Hand-over after my visit to the rental firm.

They hire out automation to small workshops and want a six-axis collaborative robot arm for loading machines and packing. Each unit changes hands every few weeks. It gets knocked, splashed and set up by people who have never seen it before. They and two sister firms would take 600 a year.

What they need:
- Payload 10 kg with the gripper, reach 1,300 mm from the shoulder to the last wrist axis.
- At least 150°/s on every axis, and repeatability of ±0.05 mm.
- A full turn either way on every axis, because customers don't plan for wound-up cables. Tell us where the arm gets in its own way.
- No more than 42 kg, so that two people can lift it.
- IP54, with nothing outside to snag.
- Safe beside people, to ISO 10218-1. It must hold its load when power fails, keep the gripper's grip in a stop, and let a trapped person be freed without mains. Bystanders must see its state at the tool, where users also teach it by hand.
- Any joint replaceable at their depot with hand tools.

What it must fit:
- Grippers to ISO 9409-1-50-4-M6, plugged in at the tool on four-pole M8 connectors, with 24 V at 0.5 A.
- Their stands: four M10 screws on a 180 mm circle and two 8 mm dowels on a 184 mm circle, 13° round from two of the screws. The top is 260 mm round, and the base with its connector must stay over it.
- Their control box: one cable with 48 V DC limited to 40 A, a data bus, two stop channels and a standby supply. Typical consumption should be 400 W.

Price: they'll pay about €21,000 for arm and box, so the arm should leave our works at €8,500 or less. How and where it gets made is up to you.

# The design

**What ten kilos at 1.3 metres asks**

The payload alone loads the shoulder with 10 × 9.81 × 1.3 = 128 N m. The arm's own weight roughly doubles that; I estimate 270 N m, to be tested. At the elbow the payload asks 10 × 9.81 × 0.692 = 68 N m, and I estimate 118 with the forearm and wrist. At the first wrist axis a load at the tool face has a lever of √(126² + 113²) = 169 mm, so 17 N m. Weight far out therefore costs torque at every joint behind it, and the 42 kg limit pushes the same way.

**A gear without play**

Even a good planetary gearbox has about 1 arc minute of play, which is 0.38 mm at 1,300 mm. The target is ±0.05 mm, so every joint gets a strain wave reducer of 100 to 1. With its flexible gear held and its rigid ring as output, it turns 101 to 1. Its crossed roller bearing carries the tilting load, so the output needs no second large bearing. A 20-bit encoder reads each output directly: one step is 2π × 1,300 / 2²⁰ = 0.008 mm at full reach.

**Three joint sizes, not one or six**

One joint size throughout would be cheapest to organise. But the bought drive parts of a shoulder joint weigh 4.9 kg, and those of a wrist joint 0.9 kg. Three shoulder-size wrists would add 12 kg, break the mass limit and put another 140 N m on the shoulder. Six sizes would multiply moulds and spares. I use two large joints, one medium and three small, so the rental firm stocks three.

Each rated torque is the motor's, times 101, at an efficiency of 0.7:
- Base and shoulder: 4 N m gives 280, with a peak of 433. The base carries no gravity load on an upright stand, so all of it accelerates the arm.
- Elbow: 1.9 N m gives 130, with a peak of 204.
- Wrists: 0.5 N m gives 35, with a peak of 70. That leaves room for a load centred about 150 mm in front of the tool face: its lever of √(126² + 263²) = 292 mm takes 29 N m, which leaves 6 for the wrist's own weight, still to be worked out.

The motors are rated for 3,100 rpm in the large joints and 3,800 in the others. They need 180 × 101 / 6 = 3,030 and 225 × 101 / 6 = 3,788 rpm for 180 and 225°/s.

**Holding on when power fails**

A spring-applied brake sits on each motor shaft, where the ratio multiplies it: 5.5 × 101 = 555 N m at the shoulder, 252 at the elbow and 81 at the wrists, each above its joint's peak. Six coils at 10 W would take 60 W of the 400 W budget. After lifting, each drops to 1.7 W, so about 10 W in all.

Either stop channel closes the brakes and stops the motor bridges. The 48 V stays on, so the gripper keeps its grip. A mains failure cuts it off, so the gripper must be one that stays shut without current, yet opens by hand to free trapped fingers. The standby supply has its own line, which can lift the brake of one chosen joint and cannot drive a motor. An open brake would let the arm fall on the trapped person, so the drives lift it in short pulses while a helper holds the arm up. Each pulse ends once the encoder has seen half a degree, which is 1,300 × sin 0.5° = 11 mm at full reach. How far the arm moves on before the brake bites is to be tested.

**Links side by side**

With both links in one plane, the forearm would soon fold against the upper arm. I put the upper arm 187 mm beside the base axis and the forearm 38 mm, joined by a right-angle bend at the elbow. The two tubes then pass 149 − 53 − 41 = 55 mm apart. The second wrist joint still lies in the upper arm's lane, so the elbow has to stop before the wrist meets the shoulder. The base joint's cap reaches 107 mm from the shoulder axis, and the first wrist joint 49 mm from its own. With the elbow at 160° those axes are 208 mm apart, which leaves 52 mm, too little for a hand. At 155° they are √(608² + 566² − 2 × 608 × 566 × cos 25°) = 257 mm apart, which leaves 101 mm, so the controller stops the elbow there. The wrist axis is then 566 × sin 25° = 239 mm from the upper arm's, whose thickest part has a radius of 75 mm. The second wrist joint's cap reaches 73 mm from the wrist axis, so turned towards the upper arm it would leave only 239 − 75 − 73 = 91 mm. The last joint reaches 126 + 47 = 173 mm and would strike. With the wrist turned that way, the controller must end the fold sooner.

The links are 6061 tubes, 106 and 82 mm across with a 4 mm wall. At 433 N m the upper one sees under 15 MPa where boring thins its wall to 3.7 mm. Carbon tubes of the same size would save about 1 kg, which the mass target doesn't need and the cost target can't spare. Each tube is bonded over 40 mm on turned end flanges. With that torque in bending, the bond carries 433,000 / (π × 49.2² × 40) = 1.4 MPa.

**Cables that twist and don't pull**

A cable outside would snag and limit the turns, so every axis is hollow. A slow tube, fixed to the output, runs through the fast motor shaft and shields the strands. The smallest bore is 12 mm, and the power plug, 10.2 × 5.2 mm, just passes it at 11.4 mm across corners.

Grommets grip the strands at the drive board and at the output, with 167 mm free between them in the large joints. One full turn lengthens a strand 3 mm off centre by about 1 mm, which a slack wave gives up. The harness unplugs at each board.

The power pair is 3.3 mm² as far as the elbow and rated at 41 A, just above the box's 40 A; its heating inside the closed arm has to be worked out. Beyond, it is 1.3 mm² behind a 15 A fuse. The motors could together draw more than 40 A, so the motion planner keeps their sum below it.

**Seams that open and keep water out**

Face flanges with axial screws would stand out beyond the round bodies. Instead each seam is a spigot inside a neck, clocked by a pin and held by radial countersunk screws: twelve M5 in the large joints. With 433 N m in bending, the most loaded one takes 2 × 433 / (12 × 0.0665) = 1.1 kN. A rubber band covers them and seals the seam with a lip on each edge. At the six moving seams the outer lip presses a PTFE ring against the housing. Foam gaskets seal the caps.

**Making 600 a year**

Milling T-shaped housings from solid wastes most of the block, and pressure die casting can't core the crossing bores with their undercuts. Gravity die casting in A356 round a sand core suits 1,200 large, 600 medium and 1,800 small housings a year. It asks for 2 mm of stock on machined faces and walls of 4 to 5 mm. The base and the bend are cast too. Caps are moulded in PC-ABS, and a knocked one is a cheap spare. Drive pieces are turned, as they are round and need close fits. Reducers, frameless motors, brakes, bearings, encoders and connectors are bought.

**The two ends**

The foot is 205 mm across, and the connector's corners stay within 117 mm of the axis. The tool end carries the ISO pattern, two M8 sockets, two teaching buttons and a light ring. A board inside makes 24 V at 0.6 A.

**Assembly and depot repair**

Motor, front plate and reducer are stacked on the bench and slid into the housing from its mouth. Brake, encoders and drive board follow from the cap's side. The joints and links are then plugged together from the base outwards. To change a joint, the fitter takes off caps, unplugs the harness, rolls two bands aside and undoes the radial screws. For the base joint the arm must come off its stand, because the cables are reached through the bottom cover.

**Check against the brief**

- Payload and reach: reach met, 608 + 566 + 126 = 1,300 mm; payload met for part of a cycle. The shoulder's estimated 270 N m is so close to its rated 280, and the elbow's 118 to its 130, that holding full load at full stretch all day is to be tested. A load 150 mm in front of the tool face, held outward, adds 10 × 9.81 × (0.292 − 0.126) = 16 N m and takes both past their rating. Unless a heat sum shows that they bear it for long enough, they need larger motors.
- Speed: met one axis at a time away from people, 180 and 225°/s. Within their reach it is missed: 150°/s is 2.62 rad/s, which the cap of 250 mm/s allows only up to 0.25 / 2.62 = 0.095 m from the turning axis. To regain it, a scanner at the stand would have to slow the arm only while someone is near; I ask the rental firm about that. The 40 A limit can also slow moves that load several axes at once.
- Repeatability: to be tested.
- Full turns: missed at the elbow, which the controller stops at 155° either way. The other five have it in open poses, provided that the guards still to be added at the tool clear the first wrist joint, but with the wrist folded back the tool can meet the forearm, with the elbow folded the last wrist joint and the tool can meet the upper arm, and a stand or floor may block the shoulder. There are no hard stops; the controller limits travel. It ends each fold with 100 mm left, the gap that ISO 13854 asks for a hand. Side by side, though, the tubes close to 55 mm and the tool and first wrist joint to 32, which can trap one: these links must move apart unless the force there can be kept harmless. Freeing the elbow would take new links, so I ask the rental firm whether 155° will do.
- Mass: met, 37.8 of 42 kg, still without guards and clip.
- IP54 and 400 W: to be tested.
- Nothing outside to snag: met along the arm, whose cables run inside. At the tool it is missed, as the M8 sockets stand 6.8 mm proud and the gripper's lead hangs free. Guards over sockets and plugs, and a clip for the lead, must be added and will widen the tool end. It swings past the first wrist joint with only 126 − 47 − 47 = 32 mm free. A finger needs 25 mm of that, so a guard may stand out 7 mm, which shields the sockets but no plug. Whether the plugs can sit elsewhere, or how much longer the wrist must be, has to be worked out.
- ISO 10218-1: to be tested. Collisions are sensed from motor current, which is cheaper and coarser than torque sensors. Nothing on the arm senses people coming near, so wherever they can reach it the drives cap every part of the arm at 250 mm/s, until contact-force tests set the final figure. At full reach that is 0.25 / 1.3 = 0.19 rad/s, or 11°/s, so cycles there get longer.
- Load held, grip kept, release without mains: provided for with such grippers and pulses, to be tested.
- State light: provided by a ring round the whole tool end, whose brightness is to be tested. Hand teaching: the buttons are there, but how easily the arm can be guided through its reducers is to be tested.
- Depot repair: met by the layout; the time and the recalibration afterwards are to be tested.
- Tool, stand and box interfaces: met, with the connector's corners at 117 of the stand's 130 mm, as long as the lamps take no more than 0.1 A of the 0.6 A that they share with the gripper. The box cable's plug isn't in the model; with 13 to 17 mm before the edge, it must be an angled one.
- Cost: not costed; quotes must show whether €8,500 is enough. Three joint sizes, shared castings, aluminium tubes and the missing torque sensors serve it.

**Next**

All four points hold up the arm's release.
1. Program and test the pulsed brakes, fold limits and speed cap. Of these, the model below has only the elbow's 155°.
2. Agree on grippers, elbow range and scanner with the rental firm.
3. Find room past the wrist for the plugs, their guards and the lead's clip. The model below has neither guards nor clip yet.
4. Work out cost, heat and hand gaps.

design.py (build123d, millimetres) builds the pieces and their assembly, and ends with product, the parts list, where each made piece names the folder of its shop programs. Its other words: bodies: what moves as one, the first standing still; joins: how the copies of a body hold; joints: a tree, each at 0 in the pose drawn; couples: gears, screws, belts and cables; cables: drawn only; order: each copy with the way it comes from, and how far; show: about six seconds of the product at work; stands: false if it is held, hung or bolted down; mounted: what a wall, door or bench holds; carries: the load of its use; yearly: how many are made in a year; spec: the ratings, loads, sizes and flows of such a product; drives: what moves each axis; tools: tool points with their payload; unit: two parts of one bought reducer or screw. Part 1 of 3:

FILE: design.py
"""Six-axis collaborative arm: 10 kg payload, 1300 mm reach. Six hollow joints in three sizes, two tubes."""
import math
from collections import defaultdict
from types import SimpleNamespace as Sizes

from build123d import *


# ---------------------------------------------------------------- axes
SHOULDER_HEIGHT = 165  # mounting face to axis 2
UPPER_ARM = 608  # axis 2 to axis 3
FOREARM = 566  # axis 3 to axis 4
WRIST_OFFSET = 164  # axis 5 beside axis 1
TOOL_LENGTH = 113  # axis 5 to the tool face
LEAN = 20  # upper arm, back from upright
RISE = 24  # forearm, above level
WRIST_LEAN = 0  # axis 5, back from upright
WRIST_PAN = 0  # tool, out of the arm's plane
TOOL_ROLL = 28  # dowel hole, from straight down
ELBOW_TURN = 155  # either way from straight, where the controller ends the fold
RATIO = 101  # reducers of 100 to 1, with the flexspline held and the rigid ring as output

# ---------------------------------------------------------------- what all joints share
SEAM_SLOPE = 19  # the cap's seam rises toward the side port
RIM_RISE = 1.5  # the housing's rim stands this far inside the cap's lip
LIP_HEIGHT, CAP_WALL, CAP_DRAFT = 5, 2.5, 0.6
GASKET, GASKET_SQUEEZE = 2, 0.65  # self-adhesive closed-cell foam
SEAM_GAP, SLIDE_RING = 1, 0.8  # each moving seam, and the PTFE ring in it
BAND_GRIP = 0.5  # a side, by which a band is smaller than its seat
BAND_LIP = 0.6  # free height of the sealing lip on each of its edges
POST_LENGTH = 8  # posts for the cap's screws
STOCK = 2  # machining stock on castings
LEAD_IN = 0.5  # chamfer at bores and spigots
SLIP = 0.03  # a side, off each spigot
CENTRING = 0.01  # a side, H7/h6, where the front plate centres the wave generator in the reducer, at the output tube's pilot and under its encoder
LOCATING = 0.02  # a side, H7/g6, at the pilots of the motor case and the rear cover
FLOAT = 0.1  # a side, where the housing must not centre a piece
TAIL_FLOAT, TAIL_CORD = 0.15, 1  # a side, round the tail bearing, which rides in an O-ring of this cord
BOND = 0.03  # a side, in bonded seats
BEARING_GRIP, CAM_GRIP = 0.005, 0.008  # a side, in the bores of bearings, seal sleeves and wave generators
SINK = 0.25  # countersunk screws lie this far under the face
DRAW = 0.05  # a spigot's threads lie this much nearer its shoulder than the neck's seats, so the screws draw the seam shut
COLLAR = 4  # output flange's collar
PILOT = 2.5  # output flange's pilot in the rigid ring
PLATE_PILOT, COVER_PILOT = 2, 3  # front plate in the reducer, rear cover on the motor case
CLOCK_PIN, CLOCK_HOLE, FLANGE_PIN = 3, 3.2, 8  # ISO 2338 pins that clock the drive and the output flange
BEARING_WIDTH, SEAL_WIDTH, SEAL_SECTION, WAVE_HEIGHT, WAVE_SHEET = 7, 4, 3.5, 1, 0.4  # 68 series, DIN 3760
TAIL_BEARING = 4  # width in the 67 series
RETAINER, NIP = 1.2, 0.2  # the ring that clamps the front bearing, and how far that bearing stands out of its seat at its full ISO 492 width
RETAINER_BOLT, RETAINER_SCREW, RETAINER_THREAD, RETAINER_SCREWS = 2.5, 5, 4.3, 6
SEAL_LEAD, SEAL_CONE = 25, 1.25  # angle of each cone that opens a seal's lip, and what it takes off a side of the seal sleeve
SEAL_RISE = round(SEAL_CONE / math.tan(math.radians(SEAL_LEAD)), 1)
SHAFT_STEP = 0.3  # the front journal begins this far inside its bearing, so that the seal sleeve bears on the ring
TUBE_RIM, TUBE_PILOT, TUBE_SCREW, TUBE_THREAD, TUBE_ANGLES = 3, 2, 8, 6, (45, 135, 225, 315)  # the output tube's own flange, on M3 screws
BRAKE_PLATE, BRAKE_DISC, BRAKE_GAP, BRAKE_HUB, BRAKE_HEAD, BRAKE_THREAD = 2, 2.5, 0.1, 8, 3.5, 7
DISC_FLOAT = 0.7  # between the brake disc's hub and the shaft's shoulder
O_RING_ROOM = 0.78  # depth of a groove, times the cord
GROMMET_LIP, GROMMET_RIM, TONGUE, BRACKET_WIDTH = 1.5, 1.2, 3, 8
CLAMP_WEB, CLAMP_EYE, CLAMP_THREAD, CLAMP_ANGLES = 9, 3.3, 5.5, (90, 270)  # the harness's clamp across a spigot, on M3 screws
STRANDS = {"plus": (0.6, 0.5), "minus": (-0.6, 0.7), "bus": (-0.2, -0.8)}  # places in a hollow axis, in wire diameters
SLEEVE_WALL, SLEEVE_SEAT, SLEEVE_BEAD, SLEEVE_GROOVE = 1.5, 4, 0.35, 1.5  # the cable sleeve snaps into a groove in the output tube
SET_SCREW, TRACK, HEAD_GAP, READ_HEAD = 2.5, 2, 0.4, 1.1  # encoder rings and their reader
RING_HUB, RING_FLAT, RING_ANGLES = 2.6, 0.4, (0, 90)  # the output ring's hub over its track, and the flats under its two set screws
COVER_WALL, COVER_FLOOR, LEAD_HOLE = 0.5, 4.5, 12  # rear cover: its skirt's gap round the brake, its floor, the holes for leads
BOARD, SHEET, SPACER = 1.6, 1.5, 4
# M3 screws on one circle: board to cover, brake to case, reader to cover, and cover to brake, whose uneven steps clock it
BOARD_ANGLES, BRAKE_ANGLES, READER_ANGLES, COVER_ANGLES = (0, 120, 240), (30, 150, 270), (45, 140, 305), (103, 220, 333)
BUS_CABLE, THIN_WIRE = 3, 1.2
PITCH = {2.5: 0.45, 3: 0.5, 4: 0.7, 5: 0.8, 6: 1, 8: 1.25}  # ISO 261
CLEARANCE = {2.5: 2.9, 3: 3.4, 4: 4.5, 5: 5.5, 10: 11}  # ISO 273
HEAD = {2.5: 4.5, 3: 5.5, 4: 7, 5: 8.5}  # ISO 4762
KEY = {2.5: 2, 3: 2.5, 4: 3, 5: 4}
SUNK_HEAD = 2.24  # ISO 10642, times the thread

# Keyed, latching plugs: width, depth, height, pitch, poles
# Each is one piece with its soldered socket here, though it pulls off
CONNECTORS = {
    "Large power socket": Sizes(w=15.6, d=8.2, h=16, pitch=7.2, poles=2, upright=True, amps=60),
    "Angled power socket": Sizes(w=15.6, d=14, h=8.2, pitch=7.2, poles=2, upright=False, amps=60),
    "Large motor socket": Sizes(w=16.5, d=14, h=8, pitch=5, poles=3, upright=False, amps=60),
    "Power socket": Sizes(w=10.2, d=5.2, h=12, pitch=5, poles=2, upright=True, amps=30),
    "Motor socket": Sizes(w=12, d=9, h=5.2, pitch=3.5, poles=3, upright=False, amps=30),
    "Bus socket": Sizes(w=9, d=4.5, h=7, pitch=1.5, poles=5, upright=True, amps=2),
    "Brake socket": Sizes(w=6, d=7, h=4.5, pitch=2, poles=2, upright=False, amps=2),
    "Thermistor socket": Sizes(w=4.5, d=6, h=3.5, pitch=1.5, poles=2, upright=False, amps=1),
    "Encoder socket": Sizes(w=10.5, d=6, h=3.5, pitch=1.5, poles=6, upright=False, amps=1),
    "Tool power socket": Sizes(w=10.2, d=5.2, h=12, pitch=5, poles=2, upright=True, amps=20),
    "Tool bus socket": Sizes(w=9, d=4.5, h=7, pitch=1.5, poles=5, upright=True, amps=2),
    "Two-pole socket": Sizes(w=6, d=4.5, h=7, pitch=2, poles=2, upright=True, amps=2),
    "Four-pole socket": Sizes(w=10, d=4.5, h=7, pitch=2, poles=4, upright=True, amps=2),
}
# The tool board lies close over the flange, so its sockets have no pins: they stand on its surface, each with a soldered anchor at both ends
ANCHORED, ANCHOR = ("Tool power socket", "Tool bus socket", "Two-pole socket", "Four-pole socket"), (3, 1.5, 0.4)

# ---------------------------------------------------------------- the three joint sizes
# A joint's origin is where its axis (z, toward the cap) crosses that of its side port (x). Sizes in _r are radii.
SHOULDER = Sizes(
    name="Shoulder", r=75, mouth=85, port=82, neck=19, blend=(9, 6),  # barrel, side port, neck under the band
    seam=57, lip=2.4, crown=94.5, dome_r=210, dome_x=30, cap_lean=3, cap_edge=5,  # cap
    cap_r=63.5, cap_angles=(30, 90, 150, 210, 270, 330), cap_bolt=3, cap_screw=10, spot=10, web=1.6,  # its screws
    wall=5, band=2.5, mouth_r=71, ledge=10, ledge_r=57,  # casting
    spigot_r=66.5, rim=10.5, floor=6, bolt=5, seam_screws=12, seam_screw=16, screw_z=-11, pin=4, pin_length=10,  # seam
    size=32, gear_r=71, gear_bolt_r=66, gear_screw=50, drive_pin=18, teeth_r=40.5, teeth=15, races=24, brim=4,  # reducer
    ring_r=55, ring=14, ring_bolt_r=50, ring_screws=16, ring_screw=20, o_rings=(88, 120), cord=1.5,  # its output
    plate=6, case_flange=6, case_r=54, stator_r=50, stack=28, turns=6, gap_r=37.5, rotor_r=31,  # motor
    journal_r=22.5, bearing_r=29, hub_r=21, flat=1.2, bore_r=17, clip=1.75, clip_r=19.75, nose_r=19, nose_seal_r=24, waves=6,  # motor shaft
    tube_r=16, tube_wall=2.5, tail_r=15, tail_bearing_r=18.5, brake=20, brake_r=47, brake_screw=22, post_r=41, cover_r=52,  # rear end
    board_r=52, socket_r=27, grommet_r=7, slack=5, wire=3.2, axis_wire=3.2, phase=3, fet=6,  # electrics
    axis_power=("Large power socket", 19), port_power=("Large power socket", 52), motor_socket="Large motor socket",  # sockets and their angles
    rated=280, peak=433, speed=180, motor_torque=4, motor_amps=30, brake_torque=5.5, fed_by_axis=True, outlet_amps=30, fuse=None)
ELBOW = Sizes(
    name="Elbow", r=58, mouth=65, port=64, neck=12, blend=(6, 7),
    seam=47, lip=2.1, crown=85.5, dome_r=170, dome_x=12, cap_lean=2.5, cap_edge=6.5,
    cap_r=49, cap_angles=(90, 210, 330), cap_bolt=3, cap_screw=10, spot=10, web=4.5,
    wall=4, band=2, mouth_r=55, ledge=8, ledge_r=46.5,
    spigot_r=51, rim=8, floor=3, bolt=4, seam_screws=12, seam_screw=12, screw_z=-6.2, pin=3, pin_length=8,
    size=25, gear_r=55, gear_bolt_r=51, gear_screw=40, drive_pin=14, teeth_r=31.5, teeth=12, races=20.5, brim=3.5,
    ring_r=42.5, ring=11, ring_bolt_r=38.5, ring_screws=16, ring_screw=14, o_rings=(66, 92), cord=1.5,
    plate=5, case_flange=4, case_r=45.5, stator_r=42.5, stack=18, turns=5.5, gap_r=31.5, rotor_r=25.5,
    journal_r=17.5, bearing_r=23.5, hub_r=16, flat=1.2, bore_r=12.5, clip=1.5, clip_r=15.15, nose_r=14.5, nose_seal_r=19, waves=5,
    tube_r=11, tube_wall=2.5, tail_r=10, tail_bearing_r=13.5, brake=16, brake_r=40, brake_screw=18, post_r=36, cover_r=43.5,
    board_r=43, socket_r=24, grommet_r=6, slack=3.5, wire=3.2, axis_wire=2, phase=2.4, fet=6,
    axis_power=("Power socket", 62), port_power=("Angled power socket", 26), motor_socket="Motor socket",
    rated=130, peak=204, speed=225, motor_torque=1.9, motor_amps=18, brake_torque=2.5, fed_by_axis=False, outlet_amps=13, fuse=15)
WRIST = Sizes(
    name="Wrist", r=47, mouth=57, port=57, neck=11, blend=(9, 3.5),
    seam=35, lip=2, crown=73, dome_r=130, dome_x=0, cap_lean=0, cap_edge=6,
    cap_r=39, cap_angles=(0, 105, 255), cap_bolt=2.5, cap_screw=8, spot=8, web=5,
    wall=4, band=2, mouth_r=44, ledge=6, ledge_r=33.5,
    spigot_r=40.5, rim=6.5, floor=3, bolt=3, seam_screws=8, seam_screw=10, screw_z=-6.2, pin=3, pin_length=8,
    size=17, gear_r=40, gear_bolt_r=37, gear_screw=30, drive_pin=12, teeth_r=21.5, teeth=8, races=14, brim=3.5,
    ring_r=30, ring=8, ring_bolt_r=27, ring_screws=16, ring_screw=12, o_rings=(45, 66), cord=1,
    plate=3.5, case_flange=3, case_r=33, stator_r=30, stack=10, turns=4.5, gap_r=21.5, rotor_r=16.5,
    journal_r=12.5, bearing_r=18.5, hub_r=11, flat=0.8, bore_r=8.5, clip=1.2, clip_r=10.5, nose_r=10, nose_seal_r=13, waves=4,
    tube_r=8, tube_wall=2, tail_r=7.5, tail_bearing_r=10.5, brake=14, brake_r=30.5, brake_screw=16, post_r=26.5, cover_r=34,
    board_r=34.5, socket_r=17.5, grommet_r=5, slack=2.5, wire=2, axis_wire=2, phase=1.6, fet=4.1,
    axis_power=("Power socket", 19), port_power=("Power socket", 52), motor_socket="Motor socket",
    rated=35, peak=70, speed=225, motor_torque=0.5, motor_amps=5.5, brake_torque=0.8, fed_by_axis=False, outlet_amps=9, fuse=None)
JOINT_SIZES = (SHOULDER, ELBOW, WRIST)  # each rated torque is the motor's, times the ratio, at an efficiency of 0.7

for j in JOINT_SIZES:  # stations along the axis, from the output to the cap
    j.neck_r = j.r - j.band
    j.collar_r = j.mouth_r - 1
    j.z_seam = -j.mouth - SEAM_GAP
    j.z_output = j.z_seam + COLLAR
    j.z_nose = j.z_output + PILOT + 1
    j.z_nose_seal = j.z_output + PILOT - SEAL_WIDTH
    j.nose_cone = j.nose_r - j.bore_r - 0.5
    j.z_nose_track = j.z_nose_seal + 1
    j.z_tip = j.z_nose_track - round(j.nose_cone / math.tan(math.radians(SEAL_LEAD)), 1)
    j.z_cam = j.z_nose + 3 * j.clip + 0.1
    j.z_races = j.z_output + j.ring
    j.z_brim = j.z_races + j.races
    j.z_plate = j.z_brim + j.brim
    j.z_case = j.z_plate + j.plate
    j.z_ledge = j.z_case + j.case_flange
    j.z_front_bearing = j.z_plate - PLATE_PILOT - 0.5
    j.z_retainer = j.z_front_bearing + BEARING_WIDTH
    j.z_stack = max(j.z_retainer + 8.5, j.z_case + 2.5 + j.turns)
    j.z_rear_bearing = j.z_stack + j.stack + j.turns + 1.5
    j.z_brake = j.z_rear_bearing + BEARING_WIDTH + WAVE_HEIGHT + 1.5
    j.z_brake_back = j.z_brake + j.brake
    j.z_disc = j.z_brake + BRAKE_PLATE + BRAKE_GAP
    j.z_hub = j.z_brake + 1.5
    j.z_tail = j.z_brake_back + 3.5
    j.z_track = j.z_brake_back + 5
    j.z_reader = j.z_track + TRACK + HEAD_GAP + READ_HEAD
    j.z_floor = j.z_reader + BOARD
    j.z_cover = j.z_floor + COVER_FLOOR
    j.z_tail_bearing = j.z_floor + 1
    j.z_tail_cord = j.z_floor + 2.8
    j.z_sleeve = j.z_tail_bearing + TAIL_BEARING + 0.5
    j.z_tube_end = j.z_cover + SLEEVE_SEAT
    j.z_board = j.z_cover + SPACER
    j.z_bracket = j.z_board + BOARD + SPACER
    j.z_tube = j.z_seam - j.floor - TUBE_RIM
    j.z_drive_pin = j.z_plate - PLATE_PILOT - 0.5
    j.tube_bore_r = j.tube_r - j.tube_wall
    j.tube_pilot_r = j.nose_r + 1.5
    j.tube_bolt_r = j.nose_seal_r + 3.5
    j.track_r = j.journal_r + 1
    j.retainer_bolt_r = j.bearing_r + 3.3
    j.retainer_r = j.bearing_r + 6.5
    j.clamp_r = j.spigot_r - CLAMP_EYE - 0.3
    j.brim_r = j.ring_r + 1
    j.skirt_r = j.brake_r + COVER_WALL
    j.board_hole_r = j.tail_r + SLEEVE_WALL + 1
    j.notch = CONNECTORS[j.motor_socket].w + 2
    j.bridge_x = -(j.board_r - CONNECTORS[j.motor_socket].d - 6.5)  # the row of six MOSFETs
    j.pad = math.ceil(2 * j.fet + 2), math.ceil(6 * j.fet)  # the gap pad under it
    j.pad_x = j.bridge_x + 2

WRIST_LINK = WRIST.port + WRIST.neck + SEAM_GAP + WRIST.mouth  # 126, axis 4 to axis 6
ARM_OFFSET = SHOULDER.port + SHOULDER.neck + SEAM_GAP + SHOULDER.mouth  # 187, upper arm beside axis 1
FOREARM_OFFSET = WRIST_OFFSET - WRIST_LINK

# ---------------------------------------------------------------- base
BASE_TOP = SHOULDER_HEIGHT + SHOULDER.z_seam
CONE_TOP = BASE_TOP - SHOULDER.neck
FOOT_R, FOOT_HEIGHT, CONE_R, CAST_DRAFT = 102.5, 15, 99, 2
BASE_BOLT, BASE_BOLT_R, BASE_SPOT, SPOT_DEPTH = 10, 90, 22, 1.2  # four M10 on 180, with ISO 7089 washers
RECESS_R, RECESS_NOSE, RECESS_FLANK = 76.5, 13, 52  # scoops over the bolts
RELIEF_WIDTH, RELIEF_DEPTH = 86, 2  # it stands on four pads
BASE_BREAK = 0.5  # chamfer on the cut edges that a hand meets
BASE_ROOM_R, BASE_BOSS_R = 78, 22
DOWEL, DOWEL_R, DOWEL_ANGLE, DOWEL_DEPTH = 8, 92, 58, 8  # ISO 2338
COVER_R, COVER_DEPTH, COVER_BOLT_R, COVER_THREAD = 82, 4, 74, 6
COVER_REBATE, COVER_GASKET = 5, (COVER_R - 3.7, COVER_R - 0.3)
PAD_WIDTH, PAD_FACE, PAD_TOP, PAD_STEP = 66, 96.5, 46, 19  # pad of the base socket
PAD_EDGES = [(PAD_FACE, PAD_TOP), (PAD_FACE + 1.8, PAD_STEP)]  # (y, z) of its top edge, and of the ledge that facing it leaves
SOCKET_Z, SOCKET_WIDTH, SOCKET_HEIGHT, SOCKET_DEPTH = 31, 62, 17, 16
WINDOW, WINDOW_DEPTH, SOCKET_BOLT_X, SOCKET_THREAD = (38, 13, 4.5), 30, 25.5, 8

# ---------------------------------------------------------------- tubes and elbow bend
UPPER_TUBE_R, FOREARM_TUBE_R = 53, 41
# Each finished flange is bonded with epoxy in its tube's bored end, butts on its face and is clocked by a pin in a keyway.
# The link cures in one fixture, on both spigots. The laps carry 1.5 MPa at most, at the drives' peak torque
TUBE_WALL, LAP, LAP_WALL, LAP_SKIM, BOND_LINE = 4, 40, 3, 0.3, 0.1
KEY_PIN, KEY_PIN_LENGTH, KEY_PIN_Z, KEYWAY = 3, 6, 4, (3.05, 1.7, 7)  # the keyway's width, depth and length
# Each end flange: its joint size, its tube's radius, the radius of its flare, its collar, the lip round its tube, and whether it clamps the harness
TUBE_FLANGES = {
    "Upper arm shoulder flange": Sizes(size=SHOULDER, tube_r=UPPER_TUBE_R, flare=20, collar=3, lip=0, clamps=True),
    "Upper arm elbow flange": Sizes(size=ELBOW, tube_r=UPPER_TUBE_R, flare=2, collar=3, lip=0, clamps=True),
    "Forearm elbow flange": Sizes(size=ELBOW, tube_r=FOREARM_TUBE_R, flare=3, collar=6, lip=2, clamps=False),
    "Forearm wrist flange": Sizes(size=WRIST, tube_r=FOREARM_TUBE_R, flare=4, collar=3, lip=0, clamps=True),
}
for f in TUBE_FLANGES.values():  # the tube begins where the flare runs out
    f.length = f.collar + f.lip + f.flare + 0.5
LIP_WIDTH = 4.5
BEND_LEG = ARM_OFFSET - FOREARM_OFFSET + ELBOW.z_seam  # from the bend's corner to either end
BEND_R = 64
UPPER_TUBE_LENGTH = UPPER_ARM - SHOULDER.port - SHOULDER.neck - ELBOW.port - ELBOW.neck - sum(f.length for n, f in TUBE_FLANGES.items() if "Upper" in n)
FOREARM_TUBE_LENGTH = FOREARM - BEND_LEG - WRIST.port - WRIST.neck - sum(f.length for n, f in TUBE_FLANGES.items() if "Forearm" in n)

# ---------------------------------------------------------------- tool end; z = 0 at its seam, the tool at -z
TOOL_FACE = -TOOL_LENGTH - WRIST.z_seam
BOSS_R, BOSS_HEIGHT, RECESS_D, RECESS_DEPTH = 31.5, 6.5, 31.5, 6.5  # ISO 9409-1-50-4-M6
TOOL_BOLT, TOOL_BOLT_R, TOOL_THREAD, TOOL_DOWEL, TOOL_DOWEL_DEPTH = 6, 25, 8.5, 6, 6.5  # ISO 9409-1-50-4-M6
TOOL_HOLE_BREAK = 0.3  # chamfer at the mouths of those holes
TOOL_RIM, LIGHT_WIDTH = 4, 7
TOOL_END = TOOL_FACE + BOSS_HEIGHT + TOOL_RIM
TOOL_ROOM_R, LIGHT_R, TOOL_PILOT, LIGHT_CORD = 36, 44.5, 2, 1
RIM_BOLT_R, RIM_ANGLES, RIM_THREAD = 41, (30, 90, 150, 210, 270, 330), 8
LIGHT_ANGLES = (0, 60, 120, 180, 240, 300)
LIGHT_LAND, WINDOW_WIDTH, WINDOW_CUTTER, WINDOW_REACH = 1.5, 4.5, 40, 33  # each lamp's window is a closed slot, behind a land that carries the O-ring all round
RIM_PIN, RIM_PIN_LENGTH, RIM_PIN_ANGLE = 2, 6, RIM_ANGLES[0] + 6.5  # clocks the flange
FITTING_Z, BUTTON_ANGLES, TOOL_SOCKET_ANGLES = -24, (60, 300), (180, 0)
BUTTON_THREAD, TOOL_SOCKET_THREAD, FITTING_PITCH, FITTING_LENGTH, BEZEL = 12, 8, 1, 18, 1.2
M8_THREAD, M8_BORE, M8_DEPTH, M8_PINS = 6, 5.8, 6.5, ((1.7, -0.5), (1.075, 1.45))  # IEC 61076-2-104: free thread, bore, and each pair of pins
TOOL_BOARD_R, TOOL_POST_R, TOOL_POST_ANGLES, TOOL_POST_THREAD, WASHER = 35, 28, (22, 112, 202, 292), 5, 0.5
TOOL_BOARD_Z = TOOL_END + TOOL_PILOT + WASHER
# Each fitting's socket stands a little way round from it, which leaves its lead slack
LEAD_SWEEP, LOOP_R = 50, 24
TOOL_SOCKETS = {"power": ("Tool power socket", 150, LOOP_R + 1, -90), "bus": ("Tool bus socket", 270, LOOP_R + 2, 0),
                "teach": ("Two-pole socket", BUTTON_ANGLES[0] + LEAD_SWEEP, 17, 90), "point": ("Two-pole socket", BUTTON_ANGLES[1] + LEAD_SWEEP, 17, 90),
                "tool": ("Four-pole socket", TOOL_SOCKET_ANGLES[0] + LEAD_SWEEP, 17, 0), "sensor": ("Four-pole socket", TOOL_SOCKET_ANGLES[1] + LEAD_SWEEP, 17, 0)}

UP = (Align.CENTER, Align.CENTER, Align.MIN)
DOWN = (Align.CENTER, Align.CENTER, Align.MAX)
FROM_BELOW = Rot(180, 0, 0)


# ================================================================ helpers
def sin(degrees):
    return math.sin(math.radians(degrees))


def cos(degrees):
    return math.cos(math.radians(degrees))


def tan(degrees):
    return math.tan(math.radians(degrees))


def polar(r, angle, z=0):
    return Vector(r * cos(angle), r * sin(angle), z)


def evenly(count, start=0):
    return [start + k * 360 / count for k in range(count)]


def circle_of(r, angles, z=0):
    return [Pos(polar(r, a, z)) for a in angles]


def outward(r, angle, z):
    """A place on a cylinder, with its z axis pointing away from the cylinder's."""
    return Location(Plane(polar(r, angle, z), x_dir=(0, 0, 1), z_dir=polar(1, angle)))


def half_section(*points):
    """Half the section of a round piece from corners (r, z); a third number chamfers the corner or, if negative, rounds it."""
    with BuildSketch() as section:
        Polygon(*[p[:2] for p in points], align=None)
        for r, z, size in (p for p in points if len(p) == 3):
            corner = section.vertices().sort_by_distance((r, z, 0))[0]
            if size > 0:
                chamfer(corner, size)
            else:
                fillet(corner, -size)
    return Plane.XZ * section.sketch


def turned(*points):
    with BuildPart() as piece:
        revolve(half_section(*points), Axis.Z)
    return piece.part


def ring(inner, outer, low, high):
    return turned((inner, low), (outer, low), (outer, high), (inner, high))


def tap_drill(d, pitch=None):
    return round(d - (pitch or PITCH[d]), 2)


def drilled_depth(d, depth):
    return depth + 2 * PITCH[d]


def blind_hole(d, depth, drill, drilled, point=140):
    """A tapped or reamed hole down from z = 0, with what its drill leaves below it."""
    return turned((0, 1), (d / 2, 1), (d / 2, -depth), (drill / 2, -depth), (drill / 2, -drilled), (0, -drilled - drill / 2 / tan(point / 2)))


def tapped(d, depth, point=140):
    return blind_hole(d, depth, tap_drill(d), drilled_depth(d, depth), point)


def reamed(d, depth, point=140):
    return blind_hole(d, depth, d - 0.2, depth + 0.6, point)


def countersunk(d, depth, sink):
    """Seat of an ISO 10642 screw whose head lies sink below z = 0."""
    head, hole = SUNK_HEAD * d / 2, CLEARANCE[d] / 2
    return turned((0, 0.5), (head + sink + 0.5, 0.5), (hole, hole - head - sink), (hole, -depth), (0, -depth))


def tee(r, low, high, port, along_port, front, rear):
    """A barrel along z and a port of the same radius along x, blended into each other all round."""
    faces, quarter = [], (1, cos(45), 1)
    for way, reach in ((1, rear), (-1, front)):
        for side in (1, -1):
            mitre = [Vector(0, side * r, 0), Vector(r, side * r, way * r), Vector(r, 0, way * r)]
            faces.append(Face.make_bezier_surface([[p + (along_port, 0, 0), p, p + (0, 0, way * reach)] for p in mitre], [[w] * 3 for w in quarter]))
    wedge = lambda *corners: Solid.extrude(Face(Wire.make_polygon([(x, -2 * r, z) for x, z in corners])), (0, 4 * r, 0))
    barrel = Solid.make_cylinder(r, high - low, Plane((0, 0, low), x_dir=(-1, 0, 0), z_dir=(0, 0, 1)))
    barrel -= wedge((0, rear), (2 * r, 2 * r + rear), (2 * r, -2 * r - front), (0, -front))
    pipe = Solid.make_cylinder(r, port, Plane((0, 0, 0), x_dir=(0, 0, 1), z_dir=(1, 0, 0)))
    pipe &= wedge((along_port, 0), (along_port + 2 * r, 2 * r), (along_port + 2 * r, -2 * r))
    for body, axis in ((barrel, Axis.Z), (pipe, Axis.X)):
        faces += body.faces().filter_by(GeomType.CYLINDER) + body.faces().filter_by(axis)
    for y in (r, -r):  # the small flat where the blends meet
        tip, upper, lower = (along_port, y, 0), (0, y, rear), (0, y, -front)
        faces.append(Face(Wire([Edge.make_bezier(tip, (0, y, 0), upper), Edge.make_line(upper, lower), Edge.make_bezier(lower, (0, y, 0), tip)])))
    return Solid(Shell(faces)).fix()


# ================================================================ seams
# Each seam is a spigot in a neck, clocked by a pin and held by radial screws under a band
# Its frame has z = 0 on the neck's end face, the neck at -z and the pin at +x.
def seam_screw_angles(j):
    return evenly(j.seam_screws, 180 / j.seam_screws)


def pin_z(j):
    return -j.pin / 2 - 1


def pin_slot(j):
    """Width and depth of the slot in the neck."""
    return j.pin + 0.1, j.pin + 1.5


def neck_cuts(j, bore_depth):
    """What is machined off a neck: the band's seat, the bore, the pin's slot and the screws' seats."""
    width, depth = pin_slot(j)
    return [ring(j.neck_r, j.r + 3, -j.neck, 1),
            turned((0, 1), (j.spigot_r + LEAD_IN + 1, 1), (j.spigot_r, -LEAD_IN), (j.spigot_r, -bore_depth), (0, -bore_depth)),
            Solid.make_box(j.r - j.spigot_r + 2, width, depth + 1, Plane((j.spigot_r - 2, -width / 2, -depth))),
            *[outward(j.neck_r, a, j.screw_z) * seat for seat in [countersunk(j.bolt, j.neck_r - j.spigot_r + 1, SINK)] for a in seam_screw_angles(j)]]


def spigot_holes(j):
    thread = ring(0, j.bolt / 2, -j.rim - 0.5, 1)
    return [*[outward(j.spigot_r, a, j.screw_z + DRAW) * thread for a in seam_screw_angles(j)],
            outward(j.spigot_r, 0, pin_z(j)) * reamed(j.pin, j.pin_length / 2 + 0.2, 118)]


def spigot_corners(j):
    end, outer = -j.neck - 1, j.spigot_r - SLIP
    return [(j.spigot_r - j.rim, end, LEAD_IN), (outer, end, LEAD_IN), (outer, 0)]


def clamp_seats(j):
    """Where the harness's clamp is screwed to a spigot's end."""
    return [p * FROM_BELOW for p in circle_of(j.clamp_r, CLAMP_ANGLES, -j.neck - 1)]


def harness_clamp_outline(j):
    """A bridge that holds a grommet on the seam's axis; the strands slip in through its slot."""
    hub, eyes = j.grommet_r + CLAMP_WEB, circle_of(j.clamp_r, CLAMP_ANGLES)
    slope = math.degrees(math.asin((hub - CLAMP_EYE) / j.clamp_r))
    flank = [polar(hub, slope), polar(CLAMP_EYE, slope) + (0, j.clamp_r, 0)]
    with BuildSketch() as outline:
        Circle(hub)
        with Locations(eyes):
            Circle(CLAMP_EYE)
        for way in (1, -1):
            Polygon(*[(way * p.X, way * p.Y) for p in flank], *[(-way * p.X, way * p.Y) for p in flank[::-1]], align=None)
        Circle(j.grommet_r, mode=Mode.SUBTRACT)
        Rectangle(2 * hub, j.grommet_r, align=(Align.MIN, Align.CENTER), mode=Mode.SUBTRACT)
        fillet([v for v in outline.vertices() if abs(v.Y) < j.grommet_r and v.X > 1], 0.5)
        with Locations(eyes):
            Circle(CLEARANCE[3] / 2, mode=Mode.SUBTRACT)
    return outline.sketch


def make_harness_clamp(j):
    with BuildPart() as clamp:
        extrude(harness_clamp_outline(j), amount=SHEET)
    return clamp.part


def band_section(j):
    """Its lips seal a fixed seam; at a moving one, the outer lip presses the slide ring on the housing."""
    inner, middle = j.neck_r - BAND_GRIP, j.r - j.band / 2
    lip = lambda z, way: [(middle + way * BAND_LIP, z), (middle, z + way * BAND_LIP, -0.2), (middle - way * BAND_LIP, z)]
    return half_section((inner, -j.neck), *lip(-j.neck, -1), (j.r, -j.neck, -0.3), (j.r, 0, -0.3), *lip(0, 1), (inner, 0))


def make_band(j):
    with BuildPart() as band:
        revolve(band_section(j), Axis.Z)
    return band.part


def slide_ring_radii(j):
    return j.collar_r + 0.15, j.r - 0.2


def slide_ring_section(j):
    """In the seam's frame, against the housing's face."""
    (inner, outer), low = slide_ring_radii(j), SEAM_GAP - SLIDE_RING
    return half_section((inner, low), (outer, low), (outer, SEAM_GAP), (inner, SEAM_GAP))


def make_slide_ring(j):
    with BuildPart() as slide:
        revolve(slide_ring_section(j), Axis.Z)
    return slide.part


# ================================================================ housings and caps
def seam_plane(j, rise):
    return Plane((0, 0, j.seam + rise), x_dir=(cos(SEAM_SLOPE), 0, sin(SEAM_SLOPE)), z_dir=(-sin(SEAM_SLOPE), 0, cos(SEAM_SLOPE)))


def port_seam(j):
    return Location(Plane((j.port + j.neck, 0, 0), x_dir=(0, 0, 1), z_dir=(1, 0, 0)))


def post_tops(j):
    """Where the cap's screws bear on the housing: level faces just under the sloping rim."""
    return [polar(j.cap_r, a, round(j.seam + RIM_RISE + (j.cap_r * cos(a) - j.spot / 2) * tan(SEAM_SLOPE) - 0.5, 1)) for a in j.cap_angles]


def neck_lining(j, length):
    """The cored room behind a neck, in the seam's frame: it narrows to leave stock for the bore."""
    wide, narrow = j.r - j.wall - 0.5, j.spigot_r - STOCK
    return turned((0, -length), (wide, -length), (wide, -j.neck - 8), (narrow, -j.neck), (narrow, 10), (0, 10))


def housing_skin(j, stock=0):
    with BuildPart() as skin:
        add(tee(j.r, -j.mouth - stock, j.r + 30, j.port + j.neck + stock, j.port - j.r - 0.5, *j.blend))
        split(bisect_by=seam_plane(j, RIM_RISE + stock), keep=Keep.BOTTOM)
    return skin.part


def housing_room(j):
    """The cored inside"""
    behind, inner = j.z_ledge + j.ledge, j.r - j.wall
    with BuildPart() as port:
        add(port_seam(j) * neck_lining(j, j.port + j.neck - 5))
        with Locations((0, 0, behind)):  # the barrel runs on across the port as far as the ledge
            Cylinder(j.r, 2 * j.r, align=DOWN, mode=Mode.SUBTRACT)
            Box(1.2 * j.r, 2 * j.r, 2 * j.r, align=DOWN, mode=Mode.SUBTRACT)
    with BuildPart() as room:
        revolve(half_section((0, -j.mouth - 10), (j.gear_r - STOCK, -j.mouth - 10), (j.gear_r - STOCK, j.z_ledge - STOCK, -2),
                             (j.ledge_r - STOCK, j.z_ledge - STOCK), (j.ledge_r - STOCK, behind), (inner, behind, -2), (inner, j.r + 25), (0, j.r + 25)), Axis.Z)
        add(port.part)
        for top, angle in zip(post_tops(j), j.cap_angles):
            with BuildSketch(Plane.XY.offset(top.Z - POST_LENGTH)):
                with Locations(polar(j.cap_r + 5, angle)):
                    SlotCenterToCenter(10, j.spot - 1, rotation=angle)
            extrude(amount=POST_LENGTH + 8, mode=Mode.SUBTRACT)
    return room.part


def mouth_steps(j):
    """Radius and depth of each bore in the mouth: for the collar, the reducer and the motor case."""
    steps = [(j.mouth_r, COLLAR + 0.5), (j.gear_r, j.z_ledge + j.mouth), (j.ledge_r, j.z_ledge + j.ledge + j.mouth + 0.5)]
    return steps[j.mouth_r == j.gear_r:]


def make_housing(j):
    with BuildPart() as housing:
        add(housing_skin(j))
        add(housing_room(j), mode=Mode.SUBTRACT)
        with Locations((0, 0, -j.mouth)):
            for r, depth in mouth_steps(j):
                Cylinder(r, depth, align=UP, mode=Mode.SUBTRACT)
            Cone(j.mouth_r + LEAD_IN, j.mouth_r - LEAD_IN, 2 * LEAD_IN, align=UP, mode=Mode.SUBTRACT)
        with Locations(circle_of(j.gear_bolt_r, evenly(12, 15), j.z_ledge)):
            Cylinder(j.bolt / 2, j.ledge + 2.5, align=UP, mode=Mode.SUBTRACT)
        with Locations((j.gear_bolt_r, 0, j.z_ledge)):
            Cylinder(CLOCK_HOLE / 2, j.ledge + 2.5, align=UP, mode=Mode.SUBTRACT)
        with Locations(post_tops(j)):
            Cylinder(j.spot / 2, 10, align=UP, mode=Mode.SUBTRACT)
            Cylinder(j.cap_bolt / 2, POST_LENGTH + 0.5, align=DOWN, mode=Mode.SUBTRACT)
        add([port_seam(j) * cut for cut in neck_cuts(j, j.neck + 5)], mode=Mode.SUBTRACT)
    return housing.part


CAP_SHELF = RIM_RISE + (GASKET - GASKET_SQUEEZE) / cos(SEAM_SLOPE)


def cap_crown(j, wall=0):
    """A leaning cone under a dome; with a wall, the room inside it."""
    taper = tan(j.cap_lean + 1.5)
    r = j.r - 0.6 - wall
    with BuildPart() as crown:
        for rise in (-35, 45):
            with BuildSketch(Plane.XY.offset(j.seam + LIP_HEIGHT + rise)):
                with Locations((r * tan(SEAM_SLOPE) * taper + rise * tan(j.cap_lean), 0)):
                    Circle(r * (1 - tan(SEAM_SLOPE) * tan(j.cap_lean)) - rise * taper)
        loft(ruled=True)
        with Locations((j.dome_x, 0, j.crown - j.dome_r)):
            Sphere(j.dome_r - wall, rotation=(90, 90, 0), mode=Mode.INTERSECT)
        fillet(crown.faces().filter_by(GeomType.SPHERE).edges(), j.cap_edge - wall)
    return crown.part


def cap_skirt(j, r, low, high):
    """A slice of a drafted cylinder between two planes parallel to the seam."""
    with BuildPart() as skirt:
        with Locations((0, 0, j.seam)):
            Cone(r + 50 * tan(CAP_DRAFT), r - 50 * tan(CAP_DRAFT), 100)
        split(bisect_by=seam_plane(j, low), keep=Keep.TOP)
        split(bisect_by=seam_plane(j, high), keep=Keep.BOTTOM)
    return skirt.part


def cap_skin(j):
    with BuildPart() as skin:
        add(cap_crown(j))
        split(bisect_by=seam_plane(j, LIP_HEIGHT - 1), keep=Keep.TOP)
        add(cap_skirt(j, j.r + j.lip, 0, LIP_HEIGHT))
    return skin.part


def cap_room(j):
    with BuildPart() as room:
        add(cap_crown(j, CAP_WALL))
        split(bisect_by=seam_plane(j, 1), keep=Keep.TOP)
        add(cap_skirt(j, j.r + 0.5, -1, CAP_SHELF))
    return room.part


def cap_wells(j):
    """For each screw: the well's outside, its web to the wall, the counterbore and the hole in its floor."""
    outer, bore, reach = j.spot / 2 - 0.4, HEAD[j.cap_bolt] / 2 + 0.2, 60
    with BuildPart() as web:
        with BuildSketch():
            Rectangle(15, j.web, align=(Align.MIN, Align.CENTER))
        extrude(amount=reach, taper=-CAP_DRAFT)
    well = turned((0, 0), (outer, 0), (outer + reach * tan(CAP_DRAFT), reach), (0, reach))
    counterbore = turned((0, CAP_WALL), (bore, CAP_WALL), (bore + reach * tan(CAP_DRAFT), reach), (0, reach))
    places = [Pos(top) * Rot(0, 0, angle) for top, angle in zip(post_tops(j), j.cap_angles)]
    wells = [p * well for p in places] + [(p * web.part).split(seam_plane(j, CAP_SHELF), Keep.TOP) for p in places]
    return wells, [p * counterbore for p in places], [p * ring(0, CLEARANCE[j.cap_bolt] / 2, 0, CAP_WALL) for p in places]


def make_cap(j):
    wells, bores, holes = cap_wells(j)
    with BuildPart() as cap:
        add(cap_skin(j))
        add(cap_room(j).cut(*wells), mode=Mode.SUBTRACT)
        add([well.split(seam_plane(j, 0.5), Keep.BOTTOM) for well in wells[:len(bores)]])
        add(bores + holes, mode=Mode.SUBTRACT)
    return cap.part


def gasket_radii(j):
    """Half axes of the gasket's inner and outer edge, which are ellipses on the sloping rim"""
    return [(r / cos(SEAM_SLOPE), r) for r in (j.r - j.wall + 0.5, j.r - 0.3)]


def make_gasket(j):
    inner, outer = gasket_radii(j)
    with BuildPart() as gasket:
        with BuildSketch():
            Ellipse(*outer)
            Ellipse(*inner, mode=Mode.SUBTRACT)
        extrude(amount=GASKET)
    return gasket.part


# ================================================================ made pieces inside a joint
def output_flange_section(j):
    """In the seam's frame. Its bore stays open until the tube goes in, so the nose seal's fitting sleeve is drawn out through it and the lip is seen."""
    well, pilot = j.z_nose_seal - j.z_seam, j.teeth_r - 1 - SLIP
    return half_section((j.tube_pilot_r, -j.floor, 0.3), (j.spigot_r - j.rim, -j.floor, -0.8), *spigot_corners(j), (j.collar_r, 0, 0.3), (j.collar_r, COLLAR, LEAD_IN),
                        (pilot, COLLAR), (pilot, COLLAR + PILOT, LEAD_IN), (j.nose_seal_r, COLLAR + PILOT, 0.4), (j.nose_seal_r, well), (j.tube_pilot_r, well))


def tube_seats(j, z):
    """Places of the output tube's four screws, and last of its pin."""
    return [p * FROM_BELOW for p in circle_of(j.tube_bolt_r, (*TUBE_ANGLES, 0), z)]


def flange_pin(j, z):
    """Between two of the screws in the rigid ring."""
    return Pos(polar(j.ring_bolt_r, 180 / j.ring_screws, z))


def make_output_flange(j):
    *screws, pin = tube_seats(j, -j.floor)
    with BuildPart() as flange:
        revolve(output_flange_section(j), Axis.Z)
        with Locations(circle_of(j.ring_bolt_r, evenly(j.ring_screws), COLLAR)):
            Hole(CLEARANCE[j.bolt] / 2, COLLAR + j.floor + 0.5)
        add(flange_pin(j, COLLAR) * reamed(CLOCK_PIN, FLANGE_PIN / 2 + 0.2), mode=Mode.SUBTRACT)
        add([p * tapped(3, TUBE_THREAD, 118) for p in screws], mode=Mode.SUBTRACT)
        add(pin * reamed(CLOCK_PIN, FLANGE_PIN - TUBE_RIM + 0.2, 118), mode=Mode.SUBTRACT)
        add(spigot_holes(j), mode=Mode.SUBTRACT)
        add([p * tapped(3, CLAMP_THREAD, 118) for p in clamp_seats(j)], mode=Mode.SUBTRACT)
    return flange.part


def output_tube_section(j):
    face, pilot, rim, seat = j.z_tube + TUBE_RIM, j.tube_pilot_r - CENTRING, j.tube_bolt_r + 3.5, j.tail_r + BEARING_GRIP
    return half_section((j.tube_bore_r, j.z_tube, -1.5), (rim, j.z_tube, 0.3), (rim, face, 0.3), (pilot, face), (pilot, face + TUBE_PILOT, 0.3), (j.tube_r, face + TUBE_PILOT, -0.8),
                        (j.tube_r, j.z_tail_bearing, 0.1), (seat, j.z_tail_bearing), (seat, j.z_tube_end, 0.4), (j.tube_bore_r, j.z_tube_end, 0.3))


def sleeve_groove(j):
    """Radius, from and to of the groove in the output tube's tail."""
    return j.tail_r - SLEEVE_BEAD, j.z_sleeve - 0.1, j.z_sleeve - 0.1 + SLEEVE_GROOVE


def make_output_tube(j):
    """Screwed and pinned to the output flange, it carries the output encoder's ring and keeps the cables off the motor shaft."""
    (*screws, pin), (floor, low, high) = tube_seats(j, j.z_tube), sleeve_groove(j)
    with BuildPart() as tube:
        revolve(output_tube_section(j), Axis.Z)
        add(ring(floor, j.tube_r, low, high), mode=Mode.SUBTRACT)
        with Locations(screws):
            Hole(CLEARANCE[3] / 2, TUBE_RIM)
        with Locations(pin):
            Hole(CLOCK_HOLE / 2, TUBE_RIM)
        with Locations([outward(j.tube_r - RING_FLAT, a, j.z_track) for a in RING_ANGLES]):
            Box(j.z_tail_bearing - j.z_track, j.tube_r, 2, align=(Align.MIN, Align.CENTER, Align.MIN), mode=Mode.SUBTRACT)
    return tube.part


def cable_sleeve_section(j):
    """Caps the tube behind its bearing and lines the drive board's hole; a finished plug passes its bore."""
    bead, outer, top = j.tail_r - SLEEVE_BEAD + 0.02, j.tail_r + SLEEVE_WALL, j.z_board + BOARD + 1
    return half_section((bead, j.z_sleeve, 0.3), (outer, j.z_sleeve, 0.3), (outer, top, LEAD_IN), (j.tube_bore_r, top, -1.5), (j.tube_bore_r, j.z_tube_end), (bead, j.z_tube_end))


def sleeve_recess(j):
    """Radius, from and to of the room behind the sleeve's bead."""
    return j.tail_r + SLIP, sleeve_groove(j)[2] - 0.1, j.z_tube_end


def make_cable_sleeve(j):
    with BuildPart() as sleeve:
        revolve(cable_sleeve_section(j), Axis.Z)
        add(ring(0, *sleeve_recess(j)), mode=Mode.SUBTRACT)
    return sleeve.part


def shaft_flats(j):
    """From and to of the flats that key the wave generator, and the brake disc and the encoder's ring."""
    return (j.z_nose, j.z_cam + j.teeth), (j.z_hub - DISC_FLOAT, j.z_tail)


def clip_groove(j):
    """DIN 471."""
    return j.z_cam - j.clip - 0.1, j.z_cam


def motor_shaft_section(j, grind=0):
    """With grind, the nose, the seat of cam and seal sleeve, and the journals keep that much stock. The nose begins with a cone for its seal."""
    brake_hub, step = shaft_flats(j)[1][0], j.z_front_bearing + SHAFT_STEP
    hub, journal, shoulder, seat, stop = j.hub_r - SLIP, j.journal_r + BEARING_GRIP + grind, j.journal_r + 1.5, j.rotor_r - BOND, j.rotor_r + 1.5
    collar, magnets = j.z_retainer + 5, j.z_stack - 2
    nose, cam = j.nose_r + grind, j.hub_r + CAM_GRIP + grind
    return half_section((j.bore_r, j.z_tip, 0.1), (j.nose_r - j.nose_cone, j.z_tip), (nose, j.z_nose_track + grind / tan(SEAL_LEAD)), (nose, j.z_nose), (cam, j.z_nose, 0.4 + grind), (cam, step),
                        (journal, step, 0.4 + grind), (journal, j.z_retainer), (shoulder, j.z_retainer), (shoulder, collar),
                        (stop, collar, 0.3), (stop, magnets), (seat, magnets), (seat, magnets + j.stack + 4, LEAD_IN), (shoulder, magnets + j.stack + 4, -0.8), (shoulder, j.z_rear_bearing),
                        (journal, j.z_rear_bearing), (journal, brake_hub, LEAD_IN), (hub, brake_hub), (hub, j.z_tail, 0.4), (j.bore_r, j.z_tail, 0.3))


def make_motor_shaft(j):
    with BuildPart() as shaft:
        revolve(motor_shaft_section(j), Axis.Z)
        add(ring(j.clip_r, j.hub_r + 1, *clip_groove(j)), mode=Mode.SUBTRACT)
        for low, high in shaft_flats(j):
            with Locations((j.hub_r - j.flat, 0, low)):
                Box(5, 2 * j.hub_r, high - low, align=(Align.MIN, Align.CENTER, Align.MIN), mode=Mode.SUBTRACT)
    return shaft.part


def seal_sleeve_section(j, grind=0):
    """The shaft seal's track. It goes into the seal cone first, from the dry side, and the wave generator presses it on the front bearing's inner ring."""
    low, bore = j.z_cam + j.teeth, j.hub_r - grind
    return half_section((bore, low - grind, 0.3 + 2 * grind), (j.track_r - SEAL_CONE - grind * tan(SEAL_LEAD), low - grind), (j.track_r + grind, low + SEAL_RISE + grind / tan(SEAL_LEAD)),
                        (j.track_r + grind, j.z_front_bearing + grind, 0.1 + 2 * grind), (bore, j.z_front_bearing + grind, 0.4 + 2 * grind))


def make_seal_sleeve(j):
    with BuildPart() as sleeve:
        revolve(seal_sleeve_section(j), Axis.Z)
    return sleeve.part


def retainer_bolts(j, z=0):
    return circle_of(j.retainer_bolt_r, evenly(RETAINER_SCREWS), z)


def retainer_outline(j):
    with BuildSketch() as outline:
        Circle(j.retainer_r)
        Circle(j.bearing_r - 1.5, mode=Mode.SUBTRACT)
        with Locations(retainer_bolts(j)):
            Circle(CLEARANCE[RETAINER_BOLT] / 2, mode=Mode.SUBTRACT)
    return outline.sketch


def make_bearing_retainer(j):
    """Clamps the front bearing's outer ring, so that this bearing takes the reducer's thrust both ways; the rear one floats on its wave washer."""
    with BuildPart() as retainer:
        extrude(retainer_outline(j), amount=RETAINER)
    return retainer.part

def front_plate_section(j):
    """One pilot centres it in the reducer, and the other centres the motor case on it."""
    seal, recess, floor, face, back = j.z_front_bearing - SEAL_WIDTH, j.retainer_r + 0.2, j.z_retainer - NIP, j.z_plate - PLATE_PILOT, j.z_case + PLATE_PILOT
    lip, seal_r, front, rear, rim = j.track_r + 1.5, j.track_r + SEAL_SECTION, j.brim_r - CENTRING, j.stator_r + BOND - LOCATING, j.gear_r - FLOAT
    return half_section((lip, seal - 1.2), (seal_r + 1.5, seal - 1.2), (j.bearing_r + 1.5, face), (front, face, 0.3), (front, j.z_plate), (rim, j.z_plate, 0.3), (rim, j.z_case, LEAD_IN),
                        (rear, j.z_case), (rear, back, 0.3), (recess, back, 0.3), (recess, floor), (j.bearing_r, floor, LEAD_IN),
                        (j.bearing_r, j.z_front_bearing), (seal_r, j.z_front_bearing, 0.4), (seal_r, seal), (lip, seal))


def make_front_plate(j):
    with BuildPart() as plate:
        revolve(front_plate_section(j), Axis.Z)
        with Locations(circle_of(j.gear_bolt_r, evenly(12, 15), j.z_case)):
            Hole(CLEARANCE[j.bolt] / 2, j.plate)
        with Locations((j.gear_bolt_r, 0, j.z_case)):
            Hole(CLOCK_HOLE / 2, j.plate)
        with Locations(retainer_bolts(j, j.z_retainer - NIP)):
            add(tapped(RETAINER_BOLT, RETAINER_THREAD), mode=Mode.SUBTRACT)
    return plate.part


def motor_case_section(j):
    seat, stack_end, washer = j.stator_r + BOND, j.z_stack + j.stack, j.z_rear_bearing + BEARING_WIDTH + WAVE_HEIGHT
    rim, step, pilot = j.gear_r - FLOAT, j.z_brake - COVER_PILOT, j.skirt_r - LOCATING
    return half_section((seat, j.z_case, 0.3), (rim, j.z_case, 0.3), (rim, j.z_ledge, LEAD_IN), (j.case_r, j.z_ledge, -0.4), (j.case_r, step, 0.3), (pilot, step), (pilot, j.z_brake, 0.4),
                        (j.bearing_r - SLIP, j.z_brake), (j.bearing_r - SLIP, j.z_brake + 1, 0.3), (j.bearing_r - 3, j.z_brake + 1), (j.bearing_r - 3, washer), (j.bearing_r, washer),
                        (j.bearing_r, j.z_rear_bearing, LEAD_IN), (j.stator_r - 1, j.z_rear_bearing, -0.8), (j.stator_r - 1, stack_end), (seat, stack_end))


def lead_notch(j):
    """Where the motor's leads leave the case: inner x, floor z, corner radius."""
    return 5 - j.stator_r, j.z_stack + j.stack + 0.5, 3.5


def brake_thread(j):
    return j.z_brake - j.z_rear_bearing - 2.5


def make_motor_case(j):
    x, floor, corner = lead_notch(j)
    with BuildPart() as case:
        revolve(motor_case_section(j), Axis.Z)
        with Locations(circle_of(j.gear_bolt_r, evenly(12, 15), j.z_ledge)):
            Hole(CLEARANCE[j.bolt] / 2, j.case_flange)
        with Locations((j.gear_bolt_r, 0, j.z_ledge)):
            Hole(CLOCK_PIN / 2, j.case_flange)
        with Locations(circle_of(j.post_r, BRAKE_ANGLES, j.z_brake)):
            add(tapped(3, brake_thread(j)), mode=Mode.SUBTRACT)
        with BuildSketch(Plane.XY.offset(floor)):
            with Locations((x - 10, 0)):
                RectangleRounded(20, j.notch, corner)
        extrude(amount=j.z_brake - floor, mode=Mode.SUBTRACT)
    return case.part


def rear_cover_section(j):
    low, bore = j.z_brake - COVER_PILOT, j.tail_bearing_r + TAIL_FLOAT
    return half_section((j.skirt_r, low, 0.3), (j.cover_r, low, 0.3), (j.cover_r, j.z_cover, LEAD_IN), (bore, j.z_cover, 0.2), (bore, j.z_floor, 0.4), (j.skirt_r, j.z_floor))


def tail_groove(j):
    """Radius, from and to of the groove for the O-ring round the tail bearing, which steadies the tube without bending it."""
    return j.tail_bearing_r + 0.85 * TAIL_CORD, j.z_tail_cord - 0.7 * TAIL_CORD, j.z_tail_cord + 0.7 * TAIL_CORD


def lead_holes(j):
    """Where the leads of the brake and of the encoders leave the rear cover. A feeler reaches both encoders' gaps through the first."""
    return [outward(j.cover_r, board_sockets(j)[role][1], j.z_floor - LEAD_HOLE / 2 - 0.3) for role in ("brake", "encoder")]


def make_rear_cover(j):
    """Holds the output tube's bearing and the encoders' reader, and leads the bridge's heat into the motor case and the housing."""
    with BuildPart() as cover:
        revolve(rear_cover_section(j), Axis.Z)
        add(ring(0, *tail_groove(j)), mode=Mode.SUBTRACT)
        with Locations(circle_of(j.post_r, BOARD_ANGLES + READER_ANGLES, j.z_cover)):
            Hole(3 / 2, COVER_FLOOR)
        with Locations(circle_of(j.post_r, COVER_ANGLES, j.z_cover)):
            add(countersunk(3, COVER_FLOOR, SINK), mode=Mode.SUBTRACT)
        with Locations(lead_holes(j)):
            Hole(LEAD_HOLE / 2, j.cover_r - j.skirt_r + 1)
    return cover.part


def board_sockets(j):
    """The drive board's sockets: kind, angle and radius of the middle, and turn. The harness's plugs pull upward; the joint's own leads come in at the edge."""
    (port, port_angle), motor = j.port_power, j.motor_socket
    at_edge = lambda kind, angle: (kind, angle, round(math.sqrt((j.board_r - 0.5) ** 2 - (CONNECTORS[kind].w / 2) ** 2) - CONNECTORS[kind].d / 2, 1), 0)
    c = CONNECTORS[port]
    return {"axis power": (*j.axis_power, j.socket_r, 0), "axis bus": ("Bus socket", -22, j.socket_r + 2, 0),
            "port power": (port, port_angle, round(j.board_r - 1 - c.w / 2, 1), 90) if c.upright else (port, port_angle, j.board_r - 3 - c.d / 2, 0), "port bus": at_edge("Bus socket", -49),
            "motor": at_edge(motor, 180), "brake": at_edge("Brake socket", -78), "encoder": at_edge("Encoder socket", 80), "thermistor": at_edge("Thermistor socket", 140)}


def socket_place(board, socket):
    _, angle, r, turn = socket
    return board * Rot(0, 0, angle) * Pos(r, 0, BOARD) * Rot(0, 0, turn)


def socket_pins(c):
    """Where a socket's pins stand under its body, and their holes."""
    return [Pos(0 if c.upright else -0.2 * c.d, (k - (c.poles - 1) / 2) * c.pitch) for k in range(c.poles)], round(0.46 * c.pitch, 1)


def make_drive_board(j):
    with BuildPart() as board:
        with BuildSketch():
            Circle(j.board_r)
            Circle(j.board_hole_r, mode=Mode.SUBTRACT)
            with Locations(circle_of(j.post_r, BOARD_ANGLES)):
                Circle(1.6, mode=Mode.SUBTRACT)
            for socket in (s for s in board_sockets(j).values() if CONNECTORS[s[0]].amps > 2):
                pins, hole = socket_pins(CONNECTORS[socket[0]])
                with Locations([socket_place(Pos(0, 0, -BOARD), socket) * pin for pin in pins]):
                    Circle(hole / 2, mode=Mode.SUBTRACT)
        extrude(amount=BOARD)
    return board.part


def cable_bracket_outline(j):
    """A bar on two of the board's screws, with a tongue that holds the grommet on the axis; the strands slip in through its slot."""
    lobe, posts = j.grommet_r + TONGUE, circle_of(j.post_r, BOARD_ANGLES[1:])
    x, y, _ = posts[0].position
    with BuildSketch() as outline:
        with Locations((x, 0)):
            SlotCenterToCenter(2 * y, BRACKET_WIDTH, rotation=90)
        Rectangle(-x, 2 * lobe, align=(Align.MAX, Align.CENTER))
        Circle(lobe)
        Circle(j.grommet_r, mode=Mode.SUBTRACT)
        Rectangle(2 * lobe, j.grommet_r, align=(Align.MIN, Align.CENTER), mode=Mode.SUBTRACT)
        fillet([v for v in outline.vertices() if 1 < abs(v.Y) < lobe + 1 and abs(v.X) > 1], 1)
        with Locations(posts):
            Circle(CLEARANCE[3] / 2, mode=Mode.SUBTRACT)
    return outline.sketch


def make_cable_bracket(j):
    with BuildPart() as bracket:
        extrude(cable_bracket_outline(j), amount=SHEET)
    return bracket.part


# ================================================================ bought pieces inside a joint
def d_bore(j, low, high):
    """A hub's bore, with the flat that keys it and a lead-in at both ends."""
    with BuildPart() as bore:
        add(ring(0, j.hub_r, low, high))
        split(bisect_by=Plane.YZ.offset(j.hub_r - j.flat + SLIP), keep=Keep.BOTTOM)
        for end, way in ((low, 1), (high, -1)):
            add(turned((0, end), (j.hub_r + 0.3, end), (j.hub_r - j.flat, end + way * (j.flat + 0.3)), (0, end + way * (j.flat + 0.3))))
    return bore.part


def o_ring_groove(j, bore, face, way):
    middle = (bore + j.cord) / 2
    return ring(middle - 0.7 * j.cord, middle + 0.7 * j.cord, *sorted((face, face + way * O_RING_ROOM * j.cord)))


def make_flexspline(j):
    """Hat-shaped; its teeth are left smooth"""
    inner, top, boss = j.teeth_r - 1, j.z_plate - PLATE_PILOT - 0.5, j.brim_r
    with BuildPart() as hat:
        revolve(half_section((inner, j.z_nose), (j.teeth_r, j.z_nose), (j.teeth_r, j.z_cam + j.teeth), (inner + 0.6, j.z_cam + j.teeth + 1), (inner + 0.6, top - 0.8),
                             (boss, top - 0.8), (boss, j.z_brim), (j.gear_r - SLIP, j.z_brim), (j.gear_r - SLIP, j.z_plate, LEAD_IN), (boss, j.z_plate, 0.3), (boss, top), (inner, top)), Axis.Z)
        add(o_ring_groove(j, j.o_rings[1], j.z_plate, -1), mode=Mode.SUBTRACT)
        with Locations(circle_of(j.gear_bolt_r, evenly(12, 15), j.z_plate)):
            Hole(CLEARANCE[j.bolt] / 2, j.brim)
        with Locations((j.gear_bolt_r, 0, j.z_plate)):
            Hole(CLOCK_HOLE / 2, j.brim)
    return hat.part


def ring_thread(j):
    return j.ring_screw - COLLAR - j.floor + 1.5


def make_rigid_ring(j):
    end = j.z_cam + j.teeth
    with BuildPart() as spline:
        revolve(half_section((j.teeth_r - 1, j.z_output, LEAD_IN), (j.ring_r, j.z_output, LEAD_IN), (j.ring_r, j.z_races), (j.teeth_r + 3, j.z_races), (j.teeth_r + 3, end),
                             (j.teeth_r + 0.1, end), (j.teeth_r + 0.1, j.z_output + PILOT), (j.teeth_r - 1, j.z_output + PILOT)), Axis.Z)
        add(o_ring_groove(j, j.o_rings[0], j.z_output, 1), mode=Mode.SUBTRACT)
        with Locations(circle_of(j.ring_bolt_r, evenly(j.ring_screws), j.z_output)):
            Cylinder(j.bolt / 2, ring_thread(j), align=UP, mode=Mode.SUBTRACT)
        with Locations(flange_pin(j, j.z_output)):
            Cylinder(CLOCK_HOLE / 2, FLANGE_PIN / 2 + 1, align=UP, mode=Mode.SUBTRACT)
    return spline.part
